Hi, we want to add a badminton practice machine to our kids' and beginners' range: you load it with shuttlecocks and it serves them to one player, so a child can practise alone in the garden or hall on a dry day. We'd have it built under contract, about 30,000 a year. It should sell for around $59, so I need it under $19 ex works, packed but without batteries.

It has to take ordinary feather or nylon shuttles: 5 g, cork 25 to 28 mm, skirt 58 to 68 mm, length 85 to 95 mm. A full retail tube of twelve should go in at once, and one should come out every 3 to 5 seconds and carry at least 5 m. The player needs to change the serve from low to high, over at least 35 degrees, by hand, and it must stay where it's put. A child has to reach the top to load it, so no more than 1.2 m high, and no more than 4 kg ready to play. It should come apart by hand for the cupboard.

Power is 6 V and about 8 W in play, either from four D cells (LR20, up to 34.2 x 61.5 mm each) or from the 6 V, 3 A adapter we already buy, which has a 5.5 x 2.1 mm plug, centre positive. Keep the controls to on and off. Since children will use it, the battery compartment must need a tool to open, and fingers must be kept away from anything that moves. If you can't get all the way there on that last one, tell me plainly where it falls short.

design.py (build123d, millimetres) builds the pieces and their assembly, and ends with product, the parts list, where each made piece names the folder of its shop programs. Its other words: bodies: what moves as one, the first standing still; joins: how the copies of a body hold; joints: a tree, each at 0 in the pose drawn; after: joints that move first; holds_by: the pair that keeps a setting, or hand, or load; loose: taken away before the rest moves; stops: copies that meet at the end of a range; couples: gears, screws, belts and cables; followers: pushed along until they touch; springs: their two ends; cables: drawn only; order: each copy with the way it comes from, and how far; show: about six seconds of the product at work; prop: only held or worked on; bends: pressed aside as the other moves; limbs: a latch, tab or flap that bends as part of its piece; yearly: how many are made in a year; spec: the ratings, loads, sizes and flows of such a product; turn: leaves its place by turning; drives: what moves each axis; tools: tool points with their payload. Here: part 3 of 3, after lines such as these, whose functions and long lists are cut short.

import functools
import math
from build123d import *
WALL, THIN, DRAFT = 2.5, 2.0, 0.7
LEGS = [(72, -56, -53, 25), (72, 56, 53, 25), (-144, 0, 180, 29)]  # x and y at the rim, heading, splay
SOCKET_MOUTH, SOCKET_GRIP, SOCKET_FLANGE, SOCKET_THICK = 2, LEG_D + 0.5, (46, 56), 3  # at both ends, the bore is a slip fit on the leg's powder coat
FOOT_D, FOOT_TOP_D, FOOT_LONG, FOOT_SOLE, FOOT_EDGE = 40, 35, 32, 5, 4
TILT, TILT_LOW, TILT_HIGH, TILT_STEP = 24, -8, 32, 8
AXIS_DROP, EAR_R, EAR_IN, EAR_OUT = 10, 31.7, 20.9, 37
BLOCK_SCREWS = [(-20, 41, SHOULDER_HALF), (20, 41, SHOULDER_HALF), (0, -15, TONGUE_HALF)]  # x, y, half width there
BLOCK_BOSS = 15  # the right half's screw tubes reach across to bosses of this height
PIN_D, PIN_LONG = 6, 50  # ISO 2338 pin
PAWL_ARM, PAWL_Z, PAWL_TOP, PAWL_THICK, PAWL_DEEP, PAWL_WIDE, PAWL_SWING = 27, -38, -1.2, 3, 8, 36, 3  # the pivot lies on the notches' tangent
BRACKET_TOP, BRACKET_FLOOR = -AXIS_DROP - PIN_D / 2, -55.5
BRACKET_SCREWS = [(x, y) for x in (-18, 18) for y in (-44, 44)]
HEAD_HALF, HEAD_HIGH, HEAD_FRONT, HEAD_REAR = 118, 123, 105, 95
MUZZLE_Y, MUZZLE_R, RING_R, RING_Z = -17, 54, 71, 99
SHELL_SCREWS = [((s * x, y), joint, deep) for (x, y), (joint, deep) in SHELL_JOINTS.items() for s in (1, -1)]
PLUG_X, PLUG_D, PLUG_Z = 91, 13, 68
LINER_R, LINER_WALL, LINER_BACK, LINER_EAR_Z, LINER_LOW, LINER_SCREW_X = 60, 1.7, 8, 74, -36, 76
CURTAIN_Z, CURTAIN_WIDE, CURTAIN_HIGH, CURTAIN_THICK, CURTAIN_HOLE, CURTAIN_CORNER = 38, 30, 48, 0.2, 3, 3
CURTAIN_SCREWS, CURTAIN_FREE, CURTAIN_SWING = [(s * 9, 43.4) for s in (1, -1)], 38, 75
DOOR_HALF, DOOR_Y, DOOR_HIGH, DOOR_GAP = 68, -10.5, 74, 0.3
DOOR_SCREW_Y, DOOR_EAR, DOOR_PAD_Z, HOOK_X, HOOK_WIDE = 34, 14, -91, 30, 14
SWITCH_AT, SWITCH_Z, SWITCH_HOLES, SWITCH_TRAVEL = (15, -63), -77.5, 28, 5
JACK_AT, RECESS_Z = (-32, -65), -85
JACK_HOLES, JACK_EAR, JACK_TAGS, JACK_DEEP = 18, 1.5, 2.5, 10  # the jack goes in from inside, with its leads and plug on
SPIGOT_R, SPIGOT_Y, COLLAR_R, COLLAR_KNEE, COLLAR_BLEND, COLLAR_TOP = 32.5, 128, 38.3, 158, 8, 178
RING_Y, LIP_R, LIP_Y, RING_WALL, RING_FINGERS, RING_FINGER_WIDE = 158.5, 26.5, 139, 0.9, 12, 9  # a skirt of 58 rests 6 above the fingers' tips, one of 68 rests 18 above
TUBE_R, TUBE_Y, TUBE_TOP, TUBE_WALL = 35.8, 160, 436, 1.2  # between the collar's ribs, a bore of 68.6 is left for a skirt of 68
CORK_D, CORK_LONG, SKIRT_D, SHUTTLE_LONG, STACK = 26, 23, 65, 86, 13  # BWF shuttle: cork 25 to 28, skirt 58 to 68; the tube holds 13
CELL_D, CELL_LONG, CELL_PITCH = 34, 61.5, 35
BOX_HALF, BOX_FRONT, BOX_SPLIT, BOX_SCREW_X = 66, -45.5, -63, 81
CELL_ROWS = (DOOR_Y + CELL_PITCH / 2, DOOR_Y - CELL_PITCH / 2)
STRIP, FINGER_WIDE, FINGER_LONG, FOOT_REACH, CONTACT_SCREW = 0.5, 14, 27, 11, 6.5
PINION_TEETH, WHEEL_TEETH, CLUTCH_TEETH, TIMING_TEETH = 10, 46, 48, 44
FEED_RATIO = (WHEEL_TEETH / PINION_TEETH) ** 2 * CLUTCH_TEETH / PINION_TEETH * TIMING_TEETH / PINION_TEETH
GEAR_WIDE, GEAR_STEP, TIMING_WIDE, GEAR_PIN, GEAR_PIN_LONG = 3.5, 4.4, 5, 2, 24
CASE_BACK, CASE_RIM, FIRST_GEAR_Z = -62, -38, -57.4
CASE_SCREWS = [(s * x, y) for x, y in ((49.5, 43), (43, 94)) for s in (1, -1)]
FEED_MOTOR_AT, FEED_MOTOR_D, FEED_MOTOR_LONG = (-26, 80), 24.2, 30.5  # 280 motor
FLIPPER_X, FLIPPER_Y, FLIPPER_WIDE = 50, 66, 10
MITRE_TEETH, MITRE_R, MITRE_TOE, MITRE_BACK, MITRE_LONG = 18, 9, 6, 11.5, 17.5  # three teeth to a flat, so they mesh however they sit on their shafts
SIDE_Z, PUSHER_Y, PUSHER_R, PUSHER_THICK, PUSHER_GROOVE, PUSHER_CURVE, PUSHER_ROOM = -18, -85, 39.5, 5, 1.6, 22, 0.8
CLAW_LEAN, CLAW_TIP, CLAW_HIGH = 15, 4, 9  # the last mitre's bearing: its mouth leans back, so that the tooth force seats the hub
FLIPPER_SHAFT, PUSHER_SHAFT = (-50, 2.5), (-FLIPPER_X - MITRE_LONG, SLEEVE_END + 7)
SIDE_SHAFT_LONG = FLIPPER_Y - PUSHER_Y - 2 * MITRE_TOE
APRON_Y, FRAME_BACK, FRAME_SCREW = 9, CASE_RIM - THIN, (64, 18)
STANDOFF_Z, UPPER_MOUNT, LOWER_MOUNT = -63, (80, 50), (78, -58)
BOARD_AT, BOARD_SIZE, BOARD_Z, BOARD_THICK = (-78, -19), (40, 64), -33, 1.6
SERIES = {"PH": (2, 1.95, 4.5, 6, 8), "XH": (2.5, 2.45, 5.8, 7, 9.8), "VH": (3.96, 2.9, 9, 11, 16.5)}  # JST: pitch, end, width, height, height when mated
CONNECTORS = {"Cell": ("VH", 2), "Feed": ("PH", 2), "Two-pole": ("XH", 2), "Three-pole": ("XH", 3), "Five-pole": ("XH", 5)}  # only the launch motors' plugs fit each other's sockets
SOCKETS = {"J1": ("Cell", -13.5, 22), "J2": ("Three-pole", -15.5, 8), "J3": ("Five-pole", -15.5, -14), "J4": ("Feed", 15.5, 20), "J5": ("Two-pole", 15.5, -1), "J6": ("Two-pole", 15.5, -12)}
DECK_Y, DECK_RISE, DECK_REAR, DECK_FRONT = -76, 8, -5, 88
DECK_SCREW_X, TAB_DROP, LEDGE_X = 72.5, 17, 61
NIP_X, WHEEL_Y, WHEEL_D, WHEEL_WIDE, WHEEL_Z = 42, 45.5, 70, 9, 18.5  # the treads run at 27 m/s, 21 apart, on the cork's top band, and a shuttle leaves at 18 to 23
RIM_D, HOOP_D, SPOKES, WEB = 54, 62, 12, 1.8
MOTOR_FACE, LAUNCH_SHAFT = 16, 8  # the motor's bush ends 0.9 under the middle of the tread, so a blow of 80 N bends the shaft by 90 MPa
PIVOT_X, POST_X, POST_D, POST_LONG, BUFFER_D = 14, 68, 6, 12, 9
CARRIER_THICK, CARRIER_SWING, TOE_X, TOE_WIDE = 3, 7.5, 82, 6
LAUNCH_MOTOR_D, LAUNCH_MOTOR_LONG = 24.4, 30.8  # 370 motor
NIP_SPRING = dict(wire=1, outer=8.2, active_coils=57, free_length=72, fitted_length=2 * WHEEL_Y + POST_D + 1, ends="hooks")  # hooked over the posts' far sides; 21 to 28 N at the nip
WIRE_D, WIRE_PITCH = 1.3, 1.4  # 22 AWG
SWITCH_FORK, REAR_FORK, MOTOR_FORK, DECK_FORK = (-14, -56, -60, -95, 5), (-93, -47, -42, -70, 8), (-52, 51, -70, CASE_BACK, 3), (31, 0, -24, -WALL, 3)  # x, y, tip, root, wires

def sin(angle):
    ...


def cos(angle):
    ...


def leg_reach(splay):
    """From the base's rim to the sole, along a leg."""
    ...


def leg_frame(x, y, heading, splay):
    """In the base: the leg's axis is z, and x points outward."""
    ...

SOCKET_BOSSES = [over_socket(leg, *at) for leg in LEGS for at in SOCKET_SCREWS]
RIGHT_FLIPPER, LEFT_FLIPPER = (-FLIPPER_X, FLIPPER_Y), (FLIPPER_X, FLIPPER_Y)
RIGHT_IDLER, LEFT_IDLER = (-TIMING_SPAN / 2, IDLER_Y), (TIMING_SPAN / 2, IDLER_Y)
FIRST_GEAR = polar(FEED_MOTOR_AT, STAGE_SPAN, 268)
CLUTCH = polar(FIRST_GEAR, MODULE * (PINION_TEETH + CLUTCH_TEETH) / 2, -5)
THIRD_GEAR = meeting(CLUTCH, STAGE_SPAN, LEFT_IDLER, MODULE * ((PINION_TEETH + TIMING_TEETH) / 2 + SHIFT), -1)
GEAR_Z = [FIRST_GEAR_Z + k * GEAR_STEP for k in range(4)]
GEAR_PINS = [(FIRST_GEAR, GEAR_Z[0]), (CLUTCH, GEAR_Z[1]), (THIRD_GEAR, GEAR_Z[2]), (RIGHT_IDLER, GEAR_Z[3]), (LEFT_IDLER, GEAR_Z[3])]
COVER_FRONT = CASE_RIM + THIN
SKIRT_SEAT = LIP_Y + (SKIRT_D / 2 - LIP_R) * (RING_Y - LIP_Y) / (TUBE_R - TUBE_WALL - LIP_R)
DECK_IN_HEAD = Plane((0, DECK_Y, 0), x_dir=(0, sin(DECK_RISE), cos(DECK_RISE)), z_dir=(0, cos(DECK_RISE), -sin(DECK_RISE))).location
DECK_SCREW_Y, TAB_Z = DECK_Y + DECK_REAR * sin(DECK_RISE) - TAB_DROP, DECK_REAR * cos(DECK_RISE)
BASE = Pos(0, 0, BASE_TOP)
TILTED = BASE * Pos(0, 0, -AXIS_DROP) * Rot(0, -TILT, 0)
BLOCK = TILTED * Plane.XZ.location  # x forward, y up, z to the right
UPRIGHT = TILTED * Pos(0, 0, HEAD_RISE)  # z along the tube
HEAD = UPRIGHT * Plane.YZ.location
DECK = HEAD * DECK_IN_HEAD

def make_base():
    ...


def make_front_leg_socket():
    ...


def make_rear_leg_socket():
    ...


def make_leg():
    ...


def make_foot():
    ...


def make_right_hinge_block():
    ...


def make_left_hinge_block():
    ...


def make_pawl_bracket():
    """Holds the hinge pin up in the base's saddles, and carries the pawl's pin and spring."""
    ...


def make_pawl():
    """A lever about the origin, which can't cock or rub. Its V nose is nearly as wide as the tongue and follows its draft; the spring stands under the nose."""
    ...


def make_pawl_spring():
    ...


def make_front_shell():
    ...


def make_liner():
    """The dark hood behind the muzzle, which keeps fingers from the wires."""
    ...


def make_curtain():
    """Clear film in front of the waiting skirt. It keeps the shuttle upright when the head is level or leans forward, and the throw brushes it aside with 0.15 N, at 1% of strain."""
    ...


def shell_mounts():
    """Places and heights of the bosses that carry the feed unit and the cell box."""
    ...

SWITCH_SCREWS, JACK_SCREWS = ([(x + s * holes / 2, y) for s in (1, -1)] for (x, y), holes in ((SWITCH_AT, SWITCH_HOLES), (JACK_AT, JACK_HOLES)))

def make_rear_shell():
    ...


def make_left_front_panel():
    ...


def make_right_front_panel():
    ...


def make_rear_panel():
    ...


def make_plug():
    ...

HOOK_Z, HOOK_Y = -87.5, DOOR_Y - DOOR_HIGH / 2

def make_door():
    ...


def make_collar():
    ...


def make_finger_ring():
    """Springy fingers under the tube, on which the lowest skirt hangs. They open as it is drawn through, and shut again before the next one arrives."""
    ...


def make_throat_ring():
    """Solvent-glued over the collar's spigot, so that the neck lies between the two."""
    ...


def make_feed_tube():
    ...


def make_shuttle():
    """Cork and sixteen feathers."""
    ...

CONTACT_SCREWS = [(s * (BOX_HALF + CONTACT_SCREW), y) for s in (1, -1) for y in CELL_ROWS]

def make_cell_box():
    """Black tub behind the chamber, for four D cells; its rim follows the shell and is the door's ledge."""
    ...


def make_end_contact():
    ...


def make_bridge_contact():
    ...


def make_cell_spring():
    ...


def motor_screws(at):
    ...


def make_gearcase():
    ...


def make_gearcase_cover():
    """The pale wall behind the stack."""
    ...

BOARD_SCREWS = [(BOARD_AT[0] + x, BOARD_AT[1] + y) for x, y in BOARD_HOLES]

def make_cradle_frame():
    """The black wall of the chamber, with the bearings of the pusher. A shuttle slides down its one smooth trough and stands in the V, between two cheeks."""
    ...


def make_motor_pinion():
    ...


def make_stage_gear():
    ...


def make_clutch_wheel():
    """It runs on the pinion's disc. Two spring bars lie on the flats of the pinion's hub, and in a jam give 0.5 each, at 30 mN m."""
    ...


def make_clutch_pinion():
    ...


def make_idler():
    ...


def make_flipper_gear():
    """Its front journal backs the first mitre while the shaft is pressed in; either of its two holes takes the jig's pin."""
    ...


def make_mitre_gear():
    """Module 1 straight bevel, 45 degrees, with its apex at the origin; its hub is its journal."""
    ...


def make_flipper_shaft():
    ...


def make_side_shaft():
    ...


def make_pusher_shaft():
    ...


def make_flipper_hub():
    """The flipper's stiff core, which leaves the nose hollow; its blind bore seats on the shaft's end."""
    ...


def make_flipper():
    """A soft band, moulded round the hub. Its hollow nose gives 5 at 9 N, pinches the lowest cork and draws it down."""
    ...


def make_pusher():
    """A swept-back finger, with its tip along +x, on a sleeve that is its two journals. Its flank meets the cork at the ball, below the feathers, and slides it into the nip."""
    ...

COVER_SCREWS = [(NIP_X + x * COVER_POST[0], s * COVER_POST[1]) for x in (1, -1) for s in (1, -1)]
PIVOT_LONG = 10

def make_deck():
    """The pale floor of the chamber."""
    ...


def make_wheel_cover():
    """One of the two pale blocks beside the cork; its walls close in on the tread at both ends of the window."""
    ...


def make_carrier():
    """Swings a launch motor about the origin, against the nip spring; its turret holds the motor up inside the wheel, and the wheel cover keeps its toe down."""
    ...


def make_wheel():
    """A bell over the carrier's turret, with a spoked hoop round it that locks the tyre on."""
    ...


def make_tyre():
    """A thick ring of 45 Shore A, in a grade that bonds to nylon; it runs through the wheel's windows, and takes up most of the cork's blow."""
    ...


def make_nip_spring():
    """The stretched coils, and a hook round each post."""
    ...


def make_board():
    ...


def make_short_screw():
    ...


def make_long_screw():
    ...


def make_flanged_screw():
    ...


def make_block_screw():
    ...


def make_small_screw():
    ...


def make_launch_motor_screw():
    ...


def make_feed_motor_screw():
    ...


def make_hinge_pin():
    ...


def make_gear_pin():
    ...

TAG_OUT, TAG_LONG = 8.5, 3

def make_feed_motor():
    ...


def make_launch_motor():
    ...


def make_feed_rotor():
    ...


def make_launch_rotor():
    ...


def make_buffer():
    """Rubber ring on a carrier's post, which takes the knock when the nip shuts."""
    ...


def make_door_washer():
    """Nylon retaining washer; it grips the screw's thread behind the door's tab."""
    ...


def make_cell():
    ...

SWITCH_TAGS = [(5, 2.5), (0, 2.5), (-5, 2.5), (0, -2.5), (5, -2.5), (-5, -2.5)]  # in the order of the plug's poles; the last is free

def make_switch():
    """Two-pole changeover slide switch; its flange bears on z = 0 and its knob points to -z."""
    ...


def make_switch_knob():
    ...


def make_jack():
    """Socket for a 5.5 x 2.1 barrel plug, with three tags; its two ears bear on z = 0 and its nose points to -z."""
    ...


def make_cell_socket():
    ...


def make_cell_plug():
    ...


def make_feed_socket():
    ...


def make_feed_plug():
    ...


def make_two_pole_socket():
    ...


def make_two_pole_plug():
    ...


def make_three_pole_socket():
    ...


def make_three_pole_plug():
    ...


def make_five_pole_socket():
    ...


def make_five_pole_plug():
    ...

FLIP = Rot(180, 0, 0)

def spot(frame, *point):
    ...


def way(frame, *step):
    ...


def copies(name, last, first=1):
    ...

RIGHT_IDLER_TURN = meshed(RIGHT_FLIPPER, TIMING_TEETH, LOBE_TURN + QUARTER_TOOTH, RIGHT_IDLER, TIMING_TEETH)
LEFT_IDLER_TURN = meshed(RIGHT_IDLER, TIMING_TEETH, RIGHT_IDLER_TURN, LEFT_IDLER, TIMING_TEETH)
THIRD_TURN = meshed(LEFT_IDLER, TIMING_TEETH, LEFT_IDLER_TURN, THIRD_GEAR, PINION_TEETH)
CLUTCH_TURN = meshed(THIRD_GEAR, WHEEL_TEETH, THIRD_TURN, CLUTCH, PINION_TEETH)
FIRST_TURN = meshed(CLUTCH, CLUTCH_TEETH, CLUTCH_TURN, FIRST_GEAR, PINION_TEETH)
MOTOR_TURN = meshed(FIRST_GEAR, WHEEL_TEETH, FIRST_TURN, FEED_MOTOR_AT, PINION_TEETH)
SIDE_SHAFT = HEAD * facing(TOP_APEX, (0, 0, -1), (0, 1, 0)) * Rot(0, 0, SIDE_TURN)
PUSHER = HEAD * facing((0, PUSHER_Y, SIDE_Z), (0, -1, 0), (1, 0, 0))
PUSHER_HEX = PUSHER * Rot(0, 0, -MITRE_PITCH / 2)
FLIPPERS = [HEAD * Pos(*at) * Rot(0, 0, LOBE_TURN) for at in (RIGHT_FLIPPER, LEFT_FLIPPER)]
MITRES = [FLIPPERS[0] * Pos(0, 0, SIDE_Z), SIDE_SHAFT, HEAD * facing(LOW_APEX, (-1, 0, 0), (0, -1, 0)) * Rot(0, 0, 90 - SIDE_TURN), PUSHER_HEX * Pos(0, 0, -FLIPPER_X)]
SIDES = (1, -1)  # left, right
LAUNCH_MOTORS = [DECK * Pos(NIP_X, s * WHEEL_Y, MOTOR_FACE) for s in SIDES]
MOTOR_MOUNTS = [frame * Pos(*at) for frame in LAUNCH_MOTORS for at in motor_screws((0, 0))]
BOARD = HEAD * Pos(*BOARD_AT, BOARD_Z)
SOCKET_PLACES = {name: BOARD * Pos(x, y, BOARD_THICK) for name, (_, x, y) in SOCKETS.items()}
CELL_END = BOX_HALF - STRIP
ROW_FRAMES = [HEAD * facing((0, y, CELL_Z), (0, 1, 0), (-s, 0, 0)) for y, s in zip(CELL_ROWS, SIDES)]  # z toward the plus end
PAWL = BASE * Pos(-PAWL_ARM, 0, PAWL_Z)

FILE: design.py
SPRING_Z = -POST_LONG + NIP_SPRING["outer"] / 2
WAITING_X, WAITING_LEAN = -3.5, 1.5  # the cork stands in the trough's V, and the skirt leans on the wall
WAITING = DECK * Pos(WAITING_X, 0, CORK_D / 2 - 0.3) * Rot(0, DECK_RISE + WAITING_LEAN, 0) * Pos(0, 0, -CORK_D / 2)

if __name__ == "__main__":
    front_socket, leg, foot, rear_panel, plug, shuttle, cell = make_front_leg_socket(), make_leg(), make_foot(), make_rear_panel(), make_plug(), make_shuttle(), make_cell()
    end_contact, cell_spring, gear_pin, stage_gear, idler = make_end_contact(), make_cell_spring(), make_gear_pin(), make_stage_gear(), make_idler()
    flipper_gear, flipper_shaft, flipper, mitre_gear, hinge_pin = make_flipper_gear(), make_flipper_shaft(), make_flipper(), make_mitre_gear(), make_hinge_pin()
    flipper_hub, wheel_cover, carrier, wheel, tyre, buffer = make_flipper_hub(), make_wheel_cover(), make_carrier(), make_wheel(), make_tyre(), make_buffer()
    launch_motor, launch_rotor, socket, lead_plug = make_launch_motor(), make_launch_rotor(), make_two_pole_socket(), make_two_pole_plug()
    short_screw, long_screw, flanged_screw, block_screw = make_short_screw(), make_long_screw(), make_flanged_screw(), make_block_screw()
    small_screw, launch_screw, feed_screw = make_small_screw(), make_launch_motor_screw(), make_feed_motor_screw()
    assembly = Compound(children=[
        BASE * make_base(),  # Base-1
        *[BASE * leg_frame(*at) * front_socket for at in LEGS[:2]],  # Front leg socket
        BASE * leg_frame(*LEGS[2]) * make_rear_leg_socket(),  # Rear leg socket-1
        *[BASE * leg_frame(*at) * Pos(0, 0, FOOT_SOLE - leg_reach(at[3])) * leg for at in LEGS],  # Leg
        *[BASE * leg_frame(*at) * Pos(0, 0, -leg_reach(at[3])) * foot for at in LEGS],  # Foot
        *[frame * Pos(0, 0, -PIN_LONG / 2) * hinge_pin for frame in (BLOCK, PAWL * Rot(90, 0, 0))],  # Hinge pin
        BASE * make_pawl_bracket(),  # Pawl bracket-1
        BASE * Pos(0, 0, BRACKET_FLOOR) * make_pawl_spring(),  # Pawl spring-1
        PAWL * make_pawl(),  # Pawl-1
        BLOCK * make_right_hinge_block(),  # Right hinge block-1
        BLOCK * make_left_hinge_block(),  # Left hinge block-1
        HEAD * make_front_shell(),  # Front shell-1
        HEAD * make_rear_shell(),  # Rear shell-1
        HEAD * make_liner(),  # Chamber liner-1
        HEAD * Pos(0, 0, CURTAIN_Z - CURTAIN_THICK) * make_curtain(),  # Curtain-1
        HEAD * make_left_front_panel(),  # Left front panel-1
        HEAD * make_right_front_panel(),  # Right front panel-1
        *[HEAD * Rot(0, 0, a) * rear_panel for a in (0, 180)],  # Rear panel
        *[HEAD * Rot(0, 0, a) * plug for a in (0, 180)],  # Panel plug
        HEAD * make_door(),  # Cell door-1
        HEAD * Pos(0, DOOR_SCREW_Y, DOOR_PAD_Z + THIN) * make_door_washer(),  # Door washer-1
        UPRIGHT * Pos(0, 0, SPIGOT_Y) * make_collar(),  # Collar-1
        UPRIGHT * Pos(0, 0, SPIGOT_Y) * make_throat_ring(),  # Throat ring-1
        UPRIGHT * Pos(0, 0, RING_Y) * make_finger_ring(),  # Finger ring-1
        UPRIGHT * Pos(0, 0, TUBE_Y) * make_feed_tube(),  # Feed tube-1
        *[UPRIGHT * Pos(0, 0, SKIRT_SEAT - SHUTTLE_LONG + k * CORK_LONG) * shuttle for k in range(STACK)],  # Shuttlecock
        WAITING * shuttle,  # Shuttlecock
        HEAD * make_cell_box(),  # Cell box-1
        *[HEAD * Pos(-BOX_HALF, y, BOX_FRONT) * Rot(0, 0, 180) * end_contact for y in CELL_ROWS],  # End contact
        HEAD * Pos(BOX_HALF, DOOR_Y, BOX_FRONT) * make_bridge_contact(),  # Bridge contact-1
        *[row * Pos(0, 0, -CELL_END) * cell_spring for row in ROW_FRAMES],  # Cell spring
        *[row * Pos(0, 0, CELL_END - k * CELL_LONG) * cell for row in ROW_FRAMES for k in (1, 2)],  # Cell
        HEAD * Pos(*SWITCH_AT, SWITCH_Z) * make_switch(),  # Switch-1
        HEAD * Pos(SWITCH_AT[0] - SWITCH_TRAVEL / 2, SWITCH_AT[1], SWITCH_Z) * make_switch_knob(),  # Switch knob-1
        HEAD * Pos(*JACK_AT, SWITCH_Z) * make_jack(),  # Power jack-1
        HEAD * make_gearcase(),  # Gearcase-1
        HEAD * make_gearcase_cover(),  # Gearcase cover-1

        HEAD * make_cradle_frame(),  # Cradle frame-1
        HEAD * Pos(*FEED_MOTOR_AT, CASE_BACK) * make_feed_motor(),  # Feed motor-1
        HEAD * Pos(*FEED_MOTOR_AT, CASE_BACK) * make_feed_rotor(),  # Feed rotor-1
        HEAD * Pos(*FEED_MOTOR_AT, GEAR_Z[0] - 0.5) * Rot(0, 0, MOTOR_TURN) * make_motor_pinion(),  # Motor pinion-1
        *[HEAD * Pos(*at, CASE_BACK + 1.2) * gear_pin for at, z in GEAR_PINS],  # Gear pin
        HEAD * Pos(*FIRST_GEAR, GEAR_Z[0]) * Rot(0, 0, FIRST_TURN) * stage_gear,  # Stage gear-1
        HEAD * Pos(*THIRD_GEAR, GEAR_Z[2]) * Rot(0, 0, THIRD_TURN) * stage_gear,  # Stage gear-2
        HEAD * Pos(*CLUTCH, GEAR_Z[1]) * Rot(0, 0, CLUTCH_TURN) * make_clutch_wheel(),  # Clutch wheel-1
        HEAD * Pos(*CLUTCH, GEAR_Z[1]) * Rot(0, 0, CLUTCH_TURN) * make_clutch_pinion(),  # Clutch pinion-1
        HEAD * Pos(*RIGHT_IDLER, GEAR_Z[3]) * Rot(0, 0, RIGHT_IDLER_TURN) * idler,  # Idler-1
        HEAD * Pos(*LEFT_IDLER, GEAR_Z[3]) * Rot(0, 0, LEFT_IDLER_TURN) * idler,  # Idler-2
        *[frame * Pos(0, 0, GEAR_Z[3]) * flipper_gear for frame in FLIPPERS],  # Flipper gear
        *[frame * Pos(0, 0, FLIPPER_SHAFT[0]) * flipper_shaft for frame in FLIPPERS],  # Flipper shaft
        *[frame * flipper_hub for frame in FLIPPERS],  # Flipper hub
        *[frame * flipper for frame in FLIPPERS],  # Flipper
        *[frame * mitre_gear for frame in MITRES],  # Mitre gear
        SIDE_SHAFT * Pos(0, 0, -MITRE_TOE - SIDE_SHAFT_LONG) * make_side_shaft(),  # Side shaft-1
        PUSHER_HEX * Pos(0, 0, PUSHER_SHAFT[0]) * make_pusher_shaft(),  # Pusher shaft-1
        PUSHER * make_pusher(),  # Pusher-1
        BOARD * make_board(),  # Board-1
        SOCKET_PLACES["J1"] * make_cell_socket(),  # Cell socket-1
        SOCKET_PLACES["J1"] * make_cell_plug(),  # Cell plug-1
        SOCKET_PLACES["J2"] * make_three_pole_socket(),  # Three-pole socket-1
        SOCKET_PLACES["J2"] * make_three_pole_plug(),  # Three-pole plug-1
        SOCKET_PLACES["J3"] * make_five_pole_socket(),  # Five-pole socket-1
        SOCKET_PLACES["J3"] * make_five_pole_plug(),  # Five-pole plug-1
        SOCKET_PLACES["J4"] * make_feed_socket(),  # Feed socket-1
        SOCKET_PLACES["J4"] * make_feed_plug(),  # Feed plug-1
        *[SOCKET_PLACES[name] * socket for name in ("J5", "J6")],  # Two-pole socket
        *[SOCKET_PLACES[name] * lead_plug for name in ("J5", "J6")],  # Two-pole plug
        DECK * make_deck(),  # Deck-1
        *[DECK * Pos(NIP_X, 0) * Rot(0, 0, a) * wheel_cover for a in (0, 180)],  # Wheel cover
        *[DECK * Pos(PIVOT_X, s * WHEEL_Y) * carrier for s in SIDES],  # Motor carrier
        *[DECK * Pos(POST_X, s * WHEEL_Y) * buffer for s in SIDES],  # Buffer
        *[frame * launch_motor for frame in LAUNCH_MOTORS],  # Launch motor
        *[frame * launch_rotor for frame in LAUNCH_MOTORS],  # Launch rotor
        *[frame * Pos(0, 0, WHEEL_Z - MOTOR_FACE) * wheel for frame in LAUNCH_MOTORS],  # Launch wheel
        *[frame * Pos(0, 0, WHEEL_Z - MOTOR_FACE) * tyre for frame in LAUNCH_MOTORS],  # Tyre
        DECK * Pos(POST_X, NIP_SPRING["fitted_length"] / 2, SPRING_Z) * Rot(90, 0, 0) * make_nip_spring(),  # Nip spring-1
        *[frame * Pos(0, 0, WEB) * launch_screw for frame in MOTOR_MOUNTS],  # Launch motor screw
        *[HEAD * Pos(*at, CASE_BACK + THIN) * feed_screw for at in motor_screws(FEED_MOTOR_AT)],  # Feed motor screw
        *[DECK * Pos(x, s * WHEEL_Y, z) * FLIP * flanged_screw for s in SIDES for x, z in ((PIVOT_X, -PIVOT_LONG - 0.2), (POST_X, -POST_LONG))],  # Flanged screw
        *[BLOCK * Pos(x, y, BLOCK_BOSS - wall + THIN) * block_screw for x, y, wall in BLOCK_SCREWS],  # Block screw
        *[HEAD * Pos(*at, SWITCH_Z + 0.8) * small_screw for at in SWITCH_SCREWS],  # Small screw
        *[HEAD * Pos(*at, BOARD_Z + BOARD_THICK) * small_screw for at in BOARD_SCREWS],  # Small screw
        *[HEAD * Pos(*at, SWITCH_Z + JACK_EAR) * small_screw for at in JACK_SCREWS],  # Small screw
        *[HEAD * Pos(*at, CURTAIN_Z - CURTAIN_THICK) * FLIP * small_screw for at in CURTAIN_SCREWS],  # Small screw
        *[HEAD * Pos(*at, joint - THIN) * FLIP * long_screw for at, joint, _ in SHELL_SCREWS],  # Long screw
        *[BASE * Pos(*at, BRACKET_TOP - WALL) * FLIP * long_screw for at in BRACKET_SCREWS],  # Long screw
        *[BASE * Pos(*at, BRACKET_TOP - SOCKET_THICK) * FLIP * long_screw for at in SOCKET_BOSSES],  # Long screw
        *[HEAD * Pos(*at, COVER_FRONT) * short_screw for at in CASE_SCREWS],  # Short screw
        *[HEAD * Pos(s * FRAME_SCREW[0], FRAME_SCREW[1], FRAME_BACK) * FLIP * short_screw for s in SIDES],  # Short screw
        *[DECK * Pos(*at, -WALL) * FLIP * short_screw for at in COVER_SCREWS],  # Short screw
        *[HEAD * Pos(*at, BOX_FRONT + STRIP) * short_screw for at in CONTACT_SCREWS],  # Short screw
        *[HEAD * Pos(*at, STANDOFF_Z + THIN * (z == STANDOFF_Z)) * short_screw for at, z in shell_mounts()],  # Short screw
        *[HEAD * Pos(s * DECK_SCREW_X, DECK_SCREW_Y, TAB_Z + WALL) * short_screw for s in SIDES],  # Short screw
        HEAD * Pos(0, DOOR_SCREW_Y, DOOR_PAD_Z) * FLIP * short_screw,  # Short screw
        *[HEAD * Pos(s * LINER_SCREW_X, MUZZLE_Y, LINER_EAR_Z) * FLIP * short_screw for s in SIDES],  # Short screw
        *[HEAD * Pos(s * PLUG_X, 0, PLUG_Z) * short_screw for s in SIDES],  # Short screw
    ])


# ---------------------------------------------------------------- the product
FORWARD, BACK, UP, DOWN, LEFT, RIGHT = (way(HEAD, *v) for v in ((0, 0, 1), (0, 0, -1), (0, 1, 0), (0, -1, 0), (1, 0, 0), (-1, 0, 0)))
OVER_DECK, UNDER_DECK, THROW = way(DECK, 0, 0, 1), way(DECK, 0, 0, -1), way(DECK, 1, 0, 0)
SHELL_SET, BRACKET_SET, SOCKET_SET = (copies("Long screw", last, first) for first, last in ((1, 8), (9, 12), (13, 24)))
SWITCH_SET, BOARD_SET, JACK_SET, CURTAIN_SET = (copies("Small screw", first + 1, first) for first in (1, 3, 5, 7))
LEG_SOCKETS = [*copies("Front leg socket", 2), "Rear leg socket-1"]
CASE_SET, FRAME_SET, COVER_SET, CONTACT_SET = (copies("Short screw", last, first) for first, last in ((1, 4), (5, 6), (7, 10), (11, 14)))
UNIT_SET, BOX_SET, DECK_SET, DOOR_SET, LINER_SET, PANEL_SET = (copies("Short screw", last, first) for first, last in ((15, 18), (19, 20), (21, 22), (23, 23), (24, 25), (26, 27)))
STACKED, NEXT_SHUTTLE = copies("Shuttlecock", STACK), f"Shuttlecock-{STACK + 1}"
BOARD_SOCKETS, LEAD_PLUGS = ([f"{kind} {half}-{2 if name == 'J6' else 1}" for name, (kind, _, _) in SOCKETS.items()] for half in ("socket", "plug"))
FLIGHT, SWING_ROUND = 420, 90 + DECK_RISE + WAITING_LEAN
NIP_OPEN = {"left carrier": 5.3, "right carrier": 5.3}
WHITE, BLACK, NATURAL = "#f1f0f6 plastic", "#1b1b1d plastic", "#efece2 plastic"
FEED_MOTOR, LAUNCH_MOTOR = "DC motor RC-280 6 V 2 W, 7000 rpm, knurled shaft", "DC motor RK-370 6 V 6 W, 7500 rpm, knurled shaft"
SLIDE_SWITCH = "panel slide switch DPDT, holes 28 apart, 30 V 3 A"


def made(name, material, finish, **more):
    return {name: {"folder": name.lower().replace(" ", "_"), "material": material, "finish": finish, **more}}


def tapped(d, pitch):
    return [{"male": False, "d": d, "pitch": pitch, "from": [*at, 0], "to": [*at, -4]} for at in motor_screws((0, 0))]


def hinge(name, on, moves, frame, at, axis, **more):
    return {"name": name, "type": "hinge", "on": on, "moves": moves, "at": spot(frame, *at), "axis": axis, **more}


def geared(follows, drive, ratio, *between):
    return {"follows": follows, "drive": drive, "ratio": ratio, "between": list(between)}


def put(names, direction=None, travel=30, **more):
    step = {"put": [names] if isinstance(names, str) else names, **more}
    return {**step, "from": direction, "travel": travel} if direction else step


def running(seconds, wheels, feed, throw=0, swing=0, **more):
    return {"move": {"left wheel": wheels, "right wheel": wheels, "right flipper": feed, "throw.slide": throw, "throw.turn": swing, **more}, "seconds": seconds, "steady": True}


def times(direction, length):
    return [round(v * length, 3) for v in direction]


def lead(colour, socket, pole, route, end_body="head"):
    """One 22 AWG wire from a pole of a plug on the board, through (point, direction) pairs in the head."""
    kind, x, y = SOCKETS[socket]
    series, poles = CONNECTORS[kind]
    pitch, *_, mated = SERIES[series]
    start = (BOARD_AT[0] + x, BOARD_AT[1] + y + (pole - (poles - 1) / 2) * pitch, BOARD_Z + BOARD_THICK + mated)
    through = [["head", spot(HEAD, *point), way(HEAD, *Vector(step).normalized())] for point, step in [(start, (0, 0, 1)), *route(start)]]
    through[-1][0] = end_body
    return {"d": WIRE_D, "finish": f"{colour} plastic", "through": through}


def round_board(start):
    """From a plug, over the board's outer edge."""
    x, y, z = start
    return [((x - 5, y, z + 6), (-1, 0, 0)), ((x - 10, y, -26), (0, 0, -1))]


def to_cells(row):
    return lambda start: [*round_board(start), ((-92, row, -44.3), (1, 0, 0)), ((-BOX_HALF - FOOT_REACH + 1, row, -44.3), (1, 0, 0))]


def under_box(start, k):
    """Through the fork that keeps the leads of jack and switch clear while the feed unit goes in."""
    x, y, z = in_fork(*REAR_FORK, k)
    return [*round_board(start), ((x - 4, y + 11, z + 1), (0.5, -1, -0.3)), ((x, y, z), (0, -1, 0)), ((-78, -69, z), (1, -0.2, 0))]


def in_fork(x, y, tip, root, wires, k):
    return x, y, tip + math.copysign((wires - k) * WIRE_PITCH - 0.5, root - tip)


def to_jack(k):
    x, z = JACK_AT[0] + JACK_TAGS * (k - 1), SWITCH_Z + JACK_DEEP
    return lambda start: [*under_box(start, k), ((x - 10, -66 - k, z + 8), (1, 0, -0.2)), ((x, JACK_AT[1], z), (0, 0, -1))]


def to_switch(k):
    x, y, z = SWITCH_AT[0] + SWITCH_TAGS[k][0], SWITCH_AT[1] + SWITCH_TAGS[k][1], SWITCH_Z + 12
    return lambda start: [*under_box(start, 3 + k), ((-45, -60, k * WIRE_PITCH - 58), (1, 0.3, -0.3)), (in_fork(*SWITCH_FORK, k), (1, 0, 0)), ((x - 7, (y + SWITCH_FORK[1]) / 2, z + 5 + k / 2), (1, -0.4, 0)), ((x, y, z), (0, 0, -1))]


def to_feed_motor(s):
    x, y = FEED_MOTOR_AT
    tail = CASE_BACK - FEED_MOTOR_LONG
    return lambda start: [((-72, start[1] + 6, -13), (-1, 0.8, 0)), ((-94 + s, 22, -34), (0, 0.4, -1)), ((-72, 36 + s, -66), (1, 0.8, -0.3)), (in_fork(*MOTOR_FORK, s > 0), (1, 0, 0)),
                       ((x + s * 14.3, y - 14, -68), (0, 1, 0)), ((x + s * 14.3, y, -80), (0, 0, -1)), ((x + s * 14.3, y, tail + 2.4), (0, 0, -1)), ((x + s * (TAG_OUT + 0.6), y, tail - 2.2), (-s, 0, 0))]


def to_launch_motor(side, s):
    on_deck = lambda *point: tuple((DECK_IN_HEAD * Pos(*point)).position)
    x, z, lane = NIP_X + s * TAG_OUT, MOTOR_FACE - LAUNCH_MOTOR_LONG - 2, side + s / 2
    forked = [(on_deck(21 + s, -62, -21), (1, 0, 0.5)), (on_deck(*in_fork(*DECK_FORK, s > 0)), (1, 0, 0)), (on_deck(x - 2, 27, -21), (1, 0.1, 0.3))]
    across = forked if side > 0 else [(on_deck(x - 12, -68, z - 1), (0.6, 0.1, 1))]
    tag = on_deck(x, side * WHEEL_Y - 1.2, z)
    return lambda start: [((-72, start[1] - 4, -11 + lane), (-1, -0.6, 0)), ((-82 + lane, -66, -16), (0, -1, 0)), ((-84, -87 - lane, 0), (0, -0.4, 1)), *across, (tag, (1, 0, 0))]


product = {
    "name": "Badminton shuttlecock serving machine",
    "yearly": 30000,
    "pieces": {
        **made("Base", "ABS", WHITE),
        **made("Front leg socket", "PA6-GF30", NATURAL),
        **made("Rear leg socket", "PA6-GF30", NATURAL),
        **made("Leg", "mild steel S235", "black paint"),
        **made("Foot", "TPE", "black rubber"),
        **made("Pawl bracket", "PA6-GF30", BLACK),
        **made("Pawl", "acetal (POM)", NATURAL),
        **made("Pawl spring", "spring steel", "blackened steel"),
        **made("Right hinge block", "ABS", BLACK),
        **made("Left hinge block", "ABS", BLACK),
        **made("Front shell", "ABS", WHITE),
        **made("Rear shell", "ABS", WHITE),
        **made("Chamber liner", "ABS", BLACK),
        **made("Curtain", "PET", "clear", flexible=True),
        **made("Left front panel", "ABS", BLACK),
        **made("Right front panel", "ABS", BLACK),
        **made("Rear panel", "ABS", BLACK),
        **made("Panel plug", "TPE", BLACK),
        **made("Cell door", "ABS", WHITE),
        **made("Collar", "ABS", BLACK),
        **made("Throat ring", "ABS", BLACK),
        **made("Finger ring", "PP", BLACK, flexible=True),
        **made("Feed tube", "PETG", "#5a4c46 clear", flexible=True),
        **made("Cell box", "ABS", BLACK),
        **made("End contact", "brass C260", "nickel"),
        **made("Bridge contact", "brass C260", "nickel"),
        **made("Cell spring", "spring steel", "nickel"),
        **made("Gearcase", "ABS", WHITE),
        **made("Gearcase cover", "ABS", WHITE),
        **made("Cradle frame", "ABS", BLACK),
        **made("Motor pinion", "PA6", NATURAL),
        **made("Stage gear", "acetal (POM)", NATURAL),
        **made("Clutch wheel", "acetal (POM)", NATURAL),
        **made("Clutch pinion", "PA6", NATURAL),
        **made("Idler", "acetal (POM)", NATURAL),
        **made("Flipper gear", "PA6", NATURAL),
        **made("Mitre gear", "acetal (POM)", BLACK),
        **made("Flipper shaft", "free-cutting steel 11SMnPb30", "zinc steel"),
        **made("Side shaft", "free-cutting steel 11SMnPb30", "zinc steel"),
        **made("Pusher shaft", "free-cutting steel 11SMnPb30", "zinc steel"),
        **made("Flipper hub", "PA6", BLACK),
        **made("Flipper", "TPE", "black rubber"),
        **made("Pusher", "acetal (POM)", BLACK),
        **made("Board", "FR4", "green plastic"),
        **made("Deck", "ABS", WHITE),
        **made("Wheel cover", "ABS", WHITE),
        **made("Motor carrier", "ABS", BLACK),
        **made("Launch wheel", "PA6", BLACK),
        **made("Tyre", "TPE", "black rubber"),
        **made("Nip spring", "stainless steel 304", "stainless steel"),
        "Hinge pin": {"bought": f"ISO2338 {PIN_D}x{PIN_LONG}"},
        "Gear pin": {"bought": f"ISO2338 {GEAR_PIN}x{GEAR_PIN_LONG}"},
        "Short screw": {"bought": "TAPPING 2.9x9.5"},
        "Long screw": {"bought": "TAPPING 2.9x13"},
        "Block screw": {"bought": "TAPPING 2.2x9.5"},
        "Small screw": {"bought": "TAPPING 2.2x6.5"},
        "Flanged screw": {"bought": "washer-head tapping screw PWA 2.9 x 8", "material": "steel", "finish": "zinc steel", "grams": 0.8, "threads": [{"male": True, "d": 2.9, "pitch": -1.3, "from": [0, 0, 0], "to": [0, 0, -8]}]},
        "Launch motor screw": {"bought": "ISO7045 M3x5"},  # the motors' screws have a locking patch
        "Feed motor screw": {"bought": "ISO7045 M2.5x5"},
        "Door washer": {"bought": "nylon retaining washer 2.8 x 6 x 0.5", "material": "PA6", "finish": NATURAL, "grams": 0.02},
        "Buffer": {"bought": "flat rubber ring 5.8 x 9 x 2.5", "material": "rubber NR", "finish": "black rubber", "grams": 0.2},
        "Feed motor": {"bought": FEED_MOTOR, "material": "steel", "finish": "zinc steel", "grams": 41, "threads": tapped(2.5, 0.45)},
        "Feed rotor": {"bought": FEED_MOTOR, "material": "steel", "finish": "steel", "grams": 1},
        "Launch motor": {"bought": LAUNCH_MOTOR, "material": "steel", "finish": "zinc steel", "grams": 50, "threads": tapped(3, 0.5)},
        "Launch rotor": {"bought": LAUNCH_MOTOR, "material": "steel", "finish": "steel", "grams": 1.1},
        "Cell": {"bought": "D cell LR20 1.5 V, alkaline", "material": "steel", "finish": "#1d3a9c paint", "grams": 135},
        "Switch": {"bought": SLIDE_SWITCH, "material": "steel", "finish": "zinc steel", "grams": 4},
        "Switch knob": {"bought": SLIDE_SWITCH, "material": "PA6", "finish": WHITE, "grams": 0.6},
        "Power jack": {"bought": "DC chassis jack 5.5 x 2.1 with break contact, holes 18 apart, 12 V 5 A", "material": "PBT-GF30", "finish": BLACK, "grams": 3},
        "Cell socket": {"bought": "JST B2P-VH-FB-B header, 10 A", "material": "PA6", "finish": NATURAL, "grams": 1},
        "Feed socket": {"bought": "JST B2B-PH-K header, 2 A", "material": "PA6", "finish": NATURAL, "grams": 0.15},
        "Two-pole socket": {"bought": "JST B2B-XH-A header, 3 A", "material": "PA6", "finish": NATURAL, "grams": 0.3},
        "Three-pole socket": {"bought": "JST B3B-XH-A header, 3 A", "material": "PA6", "finish": NATURAL, "grams": 0.4},
        "Five-pole socket": {"bought": "JST B5B-XH-A header, 3 A", "material": "PA6", "finish": NATURAL, "grams": 0.6},
        "Cell plug": {"bought": "JST VHR-2N plug, 10 A", "material": "PA6", "finish": NATURAL, "grams": 0.9},
        "Feed plug": {"bought": "JST PHR-2 plug, 2 A", "material": "PA6", "finish": NATURAL, "grams": 0.1},
        "Two-pole plug": {"bought": "JST XHP-2 plug, 3 A", "material": "PA6", "finish": NATURAL, "grams": 0.2},
        "Three-pole plug": {"bought": "JST XHP-3 plug, 3 A", "material": "PA6", "finish": NATURAL, "grams": 0.3},
        "Five-pole plug": {"bought": "JST XHP-5 plug, 3 A", "material": "PA6", "finish": NATURAL, "grams": 0.5},
        "Shuttlecock": {"bought": "feather shuttlecock", "material": "cork", "finish": "#eee6dc plastic", "grams": 5, "prop": True},
    },
    "bodies": {
        "stand": ["Base-1"],
        "pawl": ["Pawl-1"],
        # The stack only lies in the tube and sinks as it is used, and the nip spring hangs between the carriers; both are counted to the head
        "head": [
            "Rear shell-1", "Front shell-1", "Chamber liner-1", "Right hinge block-1", "Left hinge block-1", "Left front panel-1", "Right front panel-1", *copies("Rear panel", 2), *copies("Panel plug", 2),
            "Curtain-1", "Cell door-1", "Door washer-1", "Collar-1", "Throat ring-1", "Finger ring-1", "Feed tube-1", *STACKED, "Cell box-1", *copies("End contact", 2), "Bridge contact-1", *copies("Cell spring", 2), *copies("Cell", 4),
            "Switch-1", "Power jack-1", "Gearcase-1", "Gearcase cover-1", "Cradle frame-1", "Feed motor-1", *copies("Gear pin", 5), "Board-1", *BOARD_SOCKETS, *LEAD_PLUGS,
            "Deck-1", *copies("Wheel cover", 2), "Nip spring-1", *copies("Feed motor screw", 2), *copies("Block screw", 3), *copies("Small screw", 8),
            *SHELL_SET, *copies("Short screw", 27),
        ],
        "switch knob": ["Switch knob-1"],
        "feed rotor": ["Feed rotor-1", "Motor pinion-1"],
        "first gear": ["Stage gear-1"],
        "clutch": ["Clutch pinion-1", "Clutch wheel-1"],  # they turn as one until a jam makes the wheel slip
        "third gear": ["Stage gear-2"],
        "right idler": ["Idler-1"],
        "left idler": ["Idler-2"],
        "right flipper": ["Flipper gear-1", "Flipper shaft-1", "Flipper hub-1", "Flipper-1", "Mitre gear-1"],
        "left flipper": ["Flipper gear-2", "Flipper shaft-2", "Flipper hub-2", "Flipper-2"],
        "side shaft": ["Side shaft-1", "Mitre gear-2", "Mitre gear-3"],
        "pusher": ["Pusher shaft-1", "Pusher-1", "Mitre gear-4"],
        **{f"{side} carrier": [f"Motor carrier-{k}", f"Launch motor-{k}", f"Buffer-{k}", *(f"{name}-{n}" for name in ("Launch motor screw", "Flanged screw") for n in (2 * k - 1, 2 * k))] for k, side in ((1, "left"), (2, "right"))},
        **{f"{side} wheel": [f"Launch rotor-{k}", f"Launch wheel-{k}", f"Tyre-{k}"] for k, side in ((1, "left"), (2, "right"))},
        "shuttle": [NEXT_SHUTTLE],
    },
    "joins": [
        *([socket, f"Leg-{k}", "snap"] for k, socket in enumerate(LEG_SOCKETS, 1)),  # the barbs are ramped both ways, so that a leg pulls out for packing
        *([f"Foot-{k}", f"Leg-{k}", "press"] for k in (1, 2, 3)),
        ["Panel plug-1", "Left front panel-1", "press"], ["Panel plug-2", "Right front panel-1", "press"],
        ["Throat ring-1", "Collar-1", "glue"],
        ["Finger ring-1", "Collar-1", "press"], ["Feed tube-1", "Collar-1", "press"],  # the tube is pushed home between the ribs, and pulled out, by hand
        ["Hinge pin-2", "Pawl bracket-1", "press"], ["Door washer-1", DOOR_SET[0], "press"],
        ["Cell spring-1", "Bridge contact-1", "solder"], ["Cell spring-2", "End contact-2", "solder"],
        *([pin, "Gearcase-1", "press"] for pin in copies("Gear pin", 5)),  # a light fit; the cover's blind holes keep them in
        ["Motor pinion-1", "Feed rotor-1", "press"],
        *([f"Flipper shaft-{k}", f"{name}-{k}", "press"] for k in (1, 2) for name in ("Flipper gear", "Flipper hub")), *([f"Flipper-{k}", f"Flipper hub-{k}", "overmould"] for k in (1, 2)),
        ["Flipper shaft-1", "Mitre gear-1", "press"], ["Side shaft-1", "Mitre gear-2", "press"], ["Side shaft-1", "Mitre gear-3", "press"],
        *(["Pusher shaft-1", name, "press"] for name in ("Mitre gear-4", "Pusher-1")),
        *([socket, "Board-1", "solder"] for socket in BOARD_SOCKETS),
        *([plug, socket, "press"] for plug, socket in zip(LEAD_PLUGS, BOARD_SOCKETS)),  # held by their contacts and friction ramps, and pulled by hand
        *([f"Launch wheel-{k}", f"Launch rotor-{k}", "press"] for k in (1, 2)), *([f"Tyre-{k}", f"Launch wheel-{k}", "overmould"] for k in (1, 2)),
        *([f"Buffer-{k}", f"Motor carrier-{k}", "press"] for k in (1, 2)),
    ],
    "joints": [
        # The pawl is a detent, which one hand on the head overcomes while the other holds the base. It and the stops bear on both halves of the block, of which one is named
        hinge("tilt", "stand", "head", TILTED, (0, 0, 0), [0, -1, 0], range=[TILT_LOW - TILT, TILT_HIGH - TILT], holds_by=["Pawl-1", "Left hinge block-1"]),
        hinge("pawl", "stand", "pawl", PAWL, (0, 0, 0), [0, -1, 0], range=[-PAWL_SWING, 0]),
        {"name": "switch", "type": "slide", "on": "head", "moves": "switch knob", "at": spot(HEAD, *SWITCH_AT, SWITCH_Z), "axis": LEFT, "range": [0, SWITCH_TRAVEL], "holds_by": ["Switch knob-1", "Switch-1"]},
        hinge("right flipper", "head", "right flipper", HEAD, (*RIGHT_FLIPPER, CASE_RIM), BACK),
        hinge("right idler", "head", "right idler", HEAD, (*RIGHT_IDLER, GEAR_Z[3]), FORWARD),
        hinge("left idler", "head", "left idler", HEAD, (*LEFT_IDLER, GEAR_Z[3]), BACK),
        hinge("left flipper", "head", "left flipper", HEAD, (*LEFT_FLIPPER, CASE_RIM), FORWARD),
        hinge("third gear", "head", "third gear", HEAD, (*THIRD_GEAR, GEAR_Z[2]), FORWARD),
        hinge("clutch", "head", "clutch", HEAD, (*CLUTCH, GEAR_Z[1]), BACK),
        hinge("first gear", "head", "first gear", HEAD, (*FIRST_GEAR, GEAR_Z[0]), FORWARD),
        hinge("feed rotor", "head", "feed rotor", HEAD, (*FEED_MOTOR_AT, CASE_BACK), BACK),
        hinge("side shaft", "head", "side shaft", HEAD, (-FLIPPER_X, 0, SIDE_Z), UP),
        hinge("pusher", "head", "pusher", HEAD, (0, PUSHER_Y, SIDE_Z), LEFT),
        hinge("left carrier", "head", "left carrier", DECK, (PIVOT_X, WHEEL_Y, 0), OVER_DECK, range=[0, CARRIER_SWING]),
        hinge("right carrier", "head", "right carrier", DECK, (PIVOT_X, -WHEEL_Y, 0), UNDER_DECK, range=[0, CARRIER_SWING]),
        hinge("left wheel", "left carrier", "left wheel", DECK, (NIP_X, WHEEL_Y, 0), OVER_DECK),
        hinge("right wheel", "right carrier", "right wheel", DECK, (NIP_X, -WHEEL_Y, 0), UNDER_DECK),
        {"name": "throw", "type": "turn-slide", "on": "head", "moves": "shuttle", "at": spot(DECK, WAITING_X, 0, CORK_D / 2), "axis": THROW, "about": RIGHT,
         "range": {"slide": [0, FLIGHT], "turn": [0, SWING_ROUND]}, "loose": True, "after": {**NIP_OPEN, "curtain": CURTAIN_SWING, "throw.slide": FLIGHT}},
    ],
    "stops": [
        {"joint": "tilt", "at": TILT_LOW - TILT, "between": ["Left hinge block-1", "Base-1"]},
        {"joint": "tilt", "at": TILT_HIGH - TILT, "between": ["Left hinge block-1", "Base-1"]},
        *({"joint": "switch", "at": at, "between": ["Switch knob-1", "Switch-1"]} for at in (0, SWITCH_TRAVEL)),
        *({"joint": f"{side} carrier", "at": at, "between": [f"Buffer-{k}", "Deck-1"]} for k, side in ((1, "left"), (2, "right")) for at in (0, CARRIER_SWING)),
    ],
    "couples": [
        geared("right idler", "right flipper", 1, "Idler-1", "Flipper gear-1"),
        geared("left idler", "right idler", 1, "Idler-2", "Idler-1"),
        geared("left flipper", "left idler", 1, "Flipper gear-2", "Idler-2"),
        geared("third gear", "left idler", TIMING_TEETH / PINION_TEETH, "Stage gear-2", "Idler-2"),
        geared("clutch", "third gear", WHEEL_TEETH / PINION_TEETH, "Clutch pinion-1", "Stage gear-2"),
        geared("first gear", "clutch", CLUTCH_TEETH / PINION_TEETH, "Stage gear-1", "Clutch wheel-1"),
        geared("feed rotor", "first gear", WHEEL_TEETH / PINION_TEETH, "Motor pinion-1", "Stage gear-1"),
        geared("side shaft", "right flipper", 1, "Mitre gear-2", "Mitre gear-1"),
        geared("pusher", "side shaft", 1, "Mitre gear-4", "Mitre gear-3"),
    ],
    "limbs": [{"name": "curtain", "of": "Curtain-1", "box": [[-CURTAIN_WIDE, -1, -1], [CURTAIN_WIDE, CURTAIN_FREE, 1]], "at": spot(HEAD, 0, CURTAIN_FREE, CURTAIN_Z - CURTAIN_THICK / 2), "axis": RIGHT, "range": [0, CURTAIN_SWING]}],
    "bends": [[f"Flipper-{k}", STACKED[0]] for k in (1, 2)],  # the hollow noses give way on the cork
    "followers": [{"joint": "pawl", "between": ["Pawl-1", "Left hinge block-1"], "toward": 1}],
    "springs": [
        {"copy": "Pawl spring-1", "from": ["stand", spot(BASE, 0, 0, BRACKET_FLOOR)], "to": ["pawl", spot(PAWL, PAWL_ARM, 0, PAWL_TOP - PAWL_THICK)]},
        {"copy": "Nip spring-1", **{end: [f"{side} carrier", spot(DECK, POST_X, s * NIP_SPRING["fitted_length"] / 2, SPRING_Z)] for end, side, s in (("from", "left", 1), ("to", "right", -1))}},
    ],
    # The feed motor gives 2 mN m through 447 : 1 at 0.6 efficiency, and the clutch slips at 0.5 N m on the flippers.
    # The motor turns its pinion, at the far end of the train; the drive is listed at the flipper, and the couples count back from there
    "drives": [
        {"joint": "right flipper", "by": ["Feed motor-1", "Feed rotor-1"], "rated": 0.3, "peak": 0.5, "speed": round(7000 * 6 / FEED_RATIO)},
        {"joint": "left wheel", "by": ["Launch motor-1", "Launch rotor-1"], "rated": 0.005, "peak": 0.02, "speed": 7500 * 6},
        {"joint": "right wheel", "by": ["Launch motor-2", "Launch rotor-2"], "rated": 0.005, "peak": 0.02, "speed": 7500 * 6},
    ],
    "tools": [{"on": "Pusher-1", "at": spot(PUSHER, PUSHER_R, 0, 0), "payload_kg": 0.005}],  # the pusher only shoves one shuttle
    # Supply: 6 V, 1.6 A at the rated loads and 2.8 A at most. It comes from four D cells (J1), straight into the 2 A resettable fuse F1, or from a 6 V 3 A adapter in the jack (J2),
    # whose break contact takes the cells out; the diode D1 keeps the cells off the jack's pin.
    # The slide switch (J3) is the stop, and has a pole for each of two rails, so that the coasting wheels can't keep the feed going.
    # Launch rail: each motor (J5 left, J6 right; 2.6 A if stalled at 6 V) has its own 0.75 A resettable fuse, F2 and F3. The pair starts at 2 A through R3, which Q2 bridges after 2 s;
    # when off, the switch lays R4 across the pair, which brakes the wheels to a fifth of their speed in 3 s.
    # Feed rail: Q1 starts the feed motor (J4, 0.3 A) after 4 s; when off, the feed stops at once and both delays are reset. There are no sensors or encoders, and no wire crosses the hinge.
    # Each motor's red lead is its plus. On the tag at the motor's +x it turns the shaft clockwise, seen from its end; the left wheel's motor has it on the other tag.
    "cables": [
        lead("red", "J1", 1, to_cells(CELL_ROWS[0])), lead("black", "J1", 0, to_cells(CELL_ROWS[1])),
        *(lead(colour, "J2", k, to_jack(k)) for k, colour in enumerate(("black", "blue", "red"))),
        *(lead(colour, "J3", k, to_switch(k)) for k, colour in enumerate(("red", "yellow", "green", "orange", "red"))),
        *(lead(colour, "J4", k, to_feed_motor(s)) for k, colour, s in ((1, "red", 1), (0, "black", -1))),
        *(lead(colour, "J5", k, to_launch_motor(1, s), "left carrier") for k, colour, s in ((0, "red", -1), (1, "black", 1))),
        *(lead(colour, "J6", k, to_launch_motor(-1, s), "right carrier") for k, colour, s in ((0, "red", 1), (1, "black", -1))),
    ],
    "order": [
        {"group": "clutch", "steps": [put("Clutch wheel-1"), put("Clutch pinion-1", FORWARD, 10)]},
        *({"group": f"flipper {k}", "steps": [put(f"Flipper hub-{k}"), put(f"Flipper-{k}", in_place="poured")]} for k in (1, 2)),
        {"group": "board", "steps": [put("Board-1"), put(BOARD_SOCKETS, FORWARD, 15)]},
        {"group": "side shaft", "steps": [put("Side shaft-1"), put("Mitre gear-2", UP, 15)]},
        {"group": "pusher", "steps": [put("Pusher-1"), put("Pusher shaft-1", RIGHT, 15)]},

        {"group": "feed unit", "steps": [
            put("Gearcase-1"), put(["Feed motor-1", "Feed rotor-1"], BACK), put(copies("Feed motor screw", 2), FORWARD), put("Motor pinion-1", FORWARD), put(copies("Gear pin", 5), FORWARD),
            put("Stage gear-1", FORWARD), put("@clutch", FORWARD), put("Stage gear-2", FORWARD), put("Idler-2", FORWARD), put("Idler-1", FORWARD), put(copies("Flipper gear", 2), FORWARD),
            put("Gearcase cover-1", FORWARD), put(CASE_SET, FORWARD), put("Cradle frame-1", BACK, 70), put(FRAME_SET, BACK, 40),
            put("Mitre gear-3", DOWN, 45), put("@side shaft", UP, 200), put("Mitre gear-1", UP, 55), put(copies("Flipper shaft", 2), FORWARD, 60), put("@flipper 1", FORWARD), put("@flipper 2", FORWARD),
            put("Mitre gear-4", way(HEAD, 0, -cos(CLAW_LEAN), -sin(CLAW_LEAN)), 35), put("@pusher", path=[times(LEFT, 63), times(DOWN, 40)]), put("@board", FORWARD, 45), put(BOARD_SET, FORWARD, 45),
        ]},
        *({"group": f"wheel {k}", "steps": [put(f"Launch wheel-{k}"), put(f"Tyre-{k}", in_place="poured")]} for k in (1, 2)),
        *({"group": f"carrier {k}", "steps": [
            put(f"Motor carrier-{k}"), put(f"Buffer-{k}", UNDER_DECK, 15), put([f"Launch motor-{k}", f"Launch rotor-{k}"], UNDER_DECK),
            put(copies("Launch motor screw", 2 * k, 2 * k - 1), OVER_DECK, 20), put(f"@wheel {k}", OVER_DECK, 20),
        ]} for k in (1, 2)),
        {"group": "launcher", "steps": [
            put("Deck-1"), put("@carrier 1", OVER_DECK, 45), put("@carrier 2", OVER_DECK, 45), put("Nip spring-1", UNDER_DECK, 40), put(copies("Flanged screw", 4), UNDER_DECK, 40),
            put(copies("Wheel cover", 2), OVER_DECK), put(COVER_SET, UNDER_DECK, 45),
        ]},
        {"group": "bridge", "steps": [put("Bridge contact-1"), put("Cell spring-1", RIGHT, 15)]},
        {"group": "minus", "steps": [put("End contact-2"), put("Cell spring-2", LEFT, 15)]},
        {"group": "cell box", "steps": [put("Cell box-1"), put("End contact-1", FORWARD), put("@minus", FORWARD), put("@bridge", FORWARD), put(CONTACT_SET, FORWARD, 15)]},
        {"group": "collar", "steps": [put("Collar-1"), put("Throat ring-1", DOWN, 15), put("Finger ring-1", UP, 45)]},
        {"group": "hinge block", "steps": [put("Left hinge block-1"), put("Right hinge block-1", RIGHT, 40), put(copies("Block screw", 3), RIGHT, 80)]},
        {"group": "face", "steps": [
            put("Front shell-1"), put("Chamber liner-1", BACK, 100), put(LINER_SET, BACK, 90), put("Curtain-1", BACK, 50), put(CURTAIN_SET, BACK, 50),
            put(["Left front panel-1", "Right front panel-1"], FORWARD, 110), put(PANEL_SET, FORWARD, 55), put(copies("Panel plug", 2), FORWARD, 45),
        ]},
        {"group": "head", "steps": [
            put("Rear shell-1"), put(["Switch-1", "Switch knob-1"], FORWARD, 100), put(SWITCH_SET, FORWARD, 100), put("Power jack-1", FORWARD, 100), put(JACK_SET, FORWARD, 100),
            put("@cell box", FORWARD, 100), put(BOX_SET, FORWARD, 80), put("@feed unit", FORWARD, 110), put(UNIT_SET, FORWARD, 85), put("@launcher", FORWARD, 45), put(DECK_SET, FORWARD, 110),
            put(LEAD_PLUGS, FORWARD, 130), put("Rear panel-1", LEFT), put("Rear panel-2", RIGHT), put("@collar", FORWARD, 130), put("@hinge block", FORWARD, 140),
            put("@face", FORWARD, 100), put(SHELL_SET, BACK, 140),
        ]},
        {"group": "detent", "steps": [put("Pawl bracket-1"), put("Pawl spring-1", [0, 0, 1], 50), put("Pawl-1", [0, 0, 1], 50), put("Hinge pin-2", [0, 1, 0], 55)]},
        put("Base-1"), put("@head", [0, 0, 1], 65), put("Hinge pin-1", path=[[0, PIN_LONG / 2 + EAR_IN + 0.1, 0], [0, 0, -60]]),
        put("@detent", [0, 0, -1], 55), put(BRACKET_SET, [0, 0, -1], 60), put(LEG_SOCKETS, [0, 0, -1], 55), put(SOCKET_SET, [0, 0, -1], 60),
        *(put(f"{name}-{k + 1}", way(leg_frame(*at), 0, 0, -1), 70) for name in ("Leg", "Foot") for k, at in enumerate(LEGS)),
        *(put(cell, BACK, 60) for cell in copies("Cell", 4)),
        put("Door washer-1", BACK, 15), put("Cell door-1", BACK, 30, turn={"at": spot(HEAD, 0, HOOK_Y, THIN - HEAD_REAR), "axis": RIGHT, "angle": 30}), put(DOOR_SET, BACK),
        put("Feed tube-1", UP), *(put(name, UP, 400) for name in STACKED), put(NEXT_SHUTTLE, THROW, 170),
    ],
    "show": [
        {"move": {"tilt": -2 * TILT_STEP}, "seconds": 0.8},
        {"move": {"tilt": TILT_STEP}, "seconds": 1},
        {"move": {"switch": SWITCH_TRAVEL}, "seconds": 0.3},
        running(1.5, 1350, 130),
        running(0.5, 1800, 175, throw=13, curtain=25),
        running(0.5, 2250, 220, throw=29, curtain=50),
        running(0.1, 2340, 222, throw=40, curtain=60, **NIP_OPEN),
        running(0.1, 2430, 224, throw=62, curtain=70),
        running(0.2, 2610, 227, throw=120, curtain=CURTAIN_SWING, **dict.fromkeys(NIP_OPEN, 0)),
        running(0.4, 2970, 232, throw=270, swing=SWING_ROUND, curtain=0),
        running(0.4, 3330, 236, throw=FLIGHT, swing=SWING_ROUND),
    ],
    "spec": {
        "grams": 3430, "size": [None, None, 1050], "volts": 6, "watts": 8,
        "loads": [{"joint": "tilt", "newton_metres": 2}],
        "work": [{"drive": "right flipper", "by": "motor", "out": "pusher", "travel": 360, "newtons": 100, "rated": 300}],
    },
}
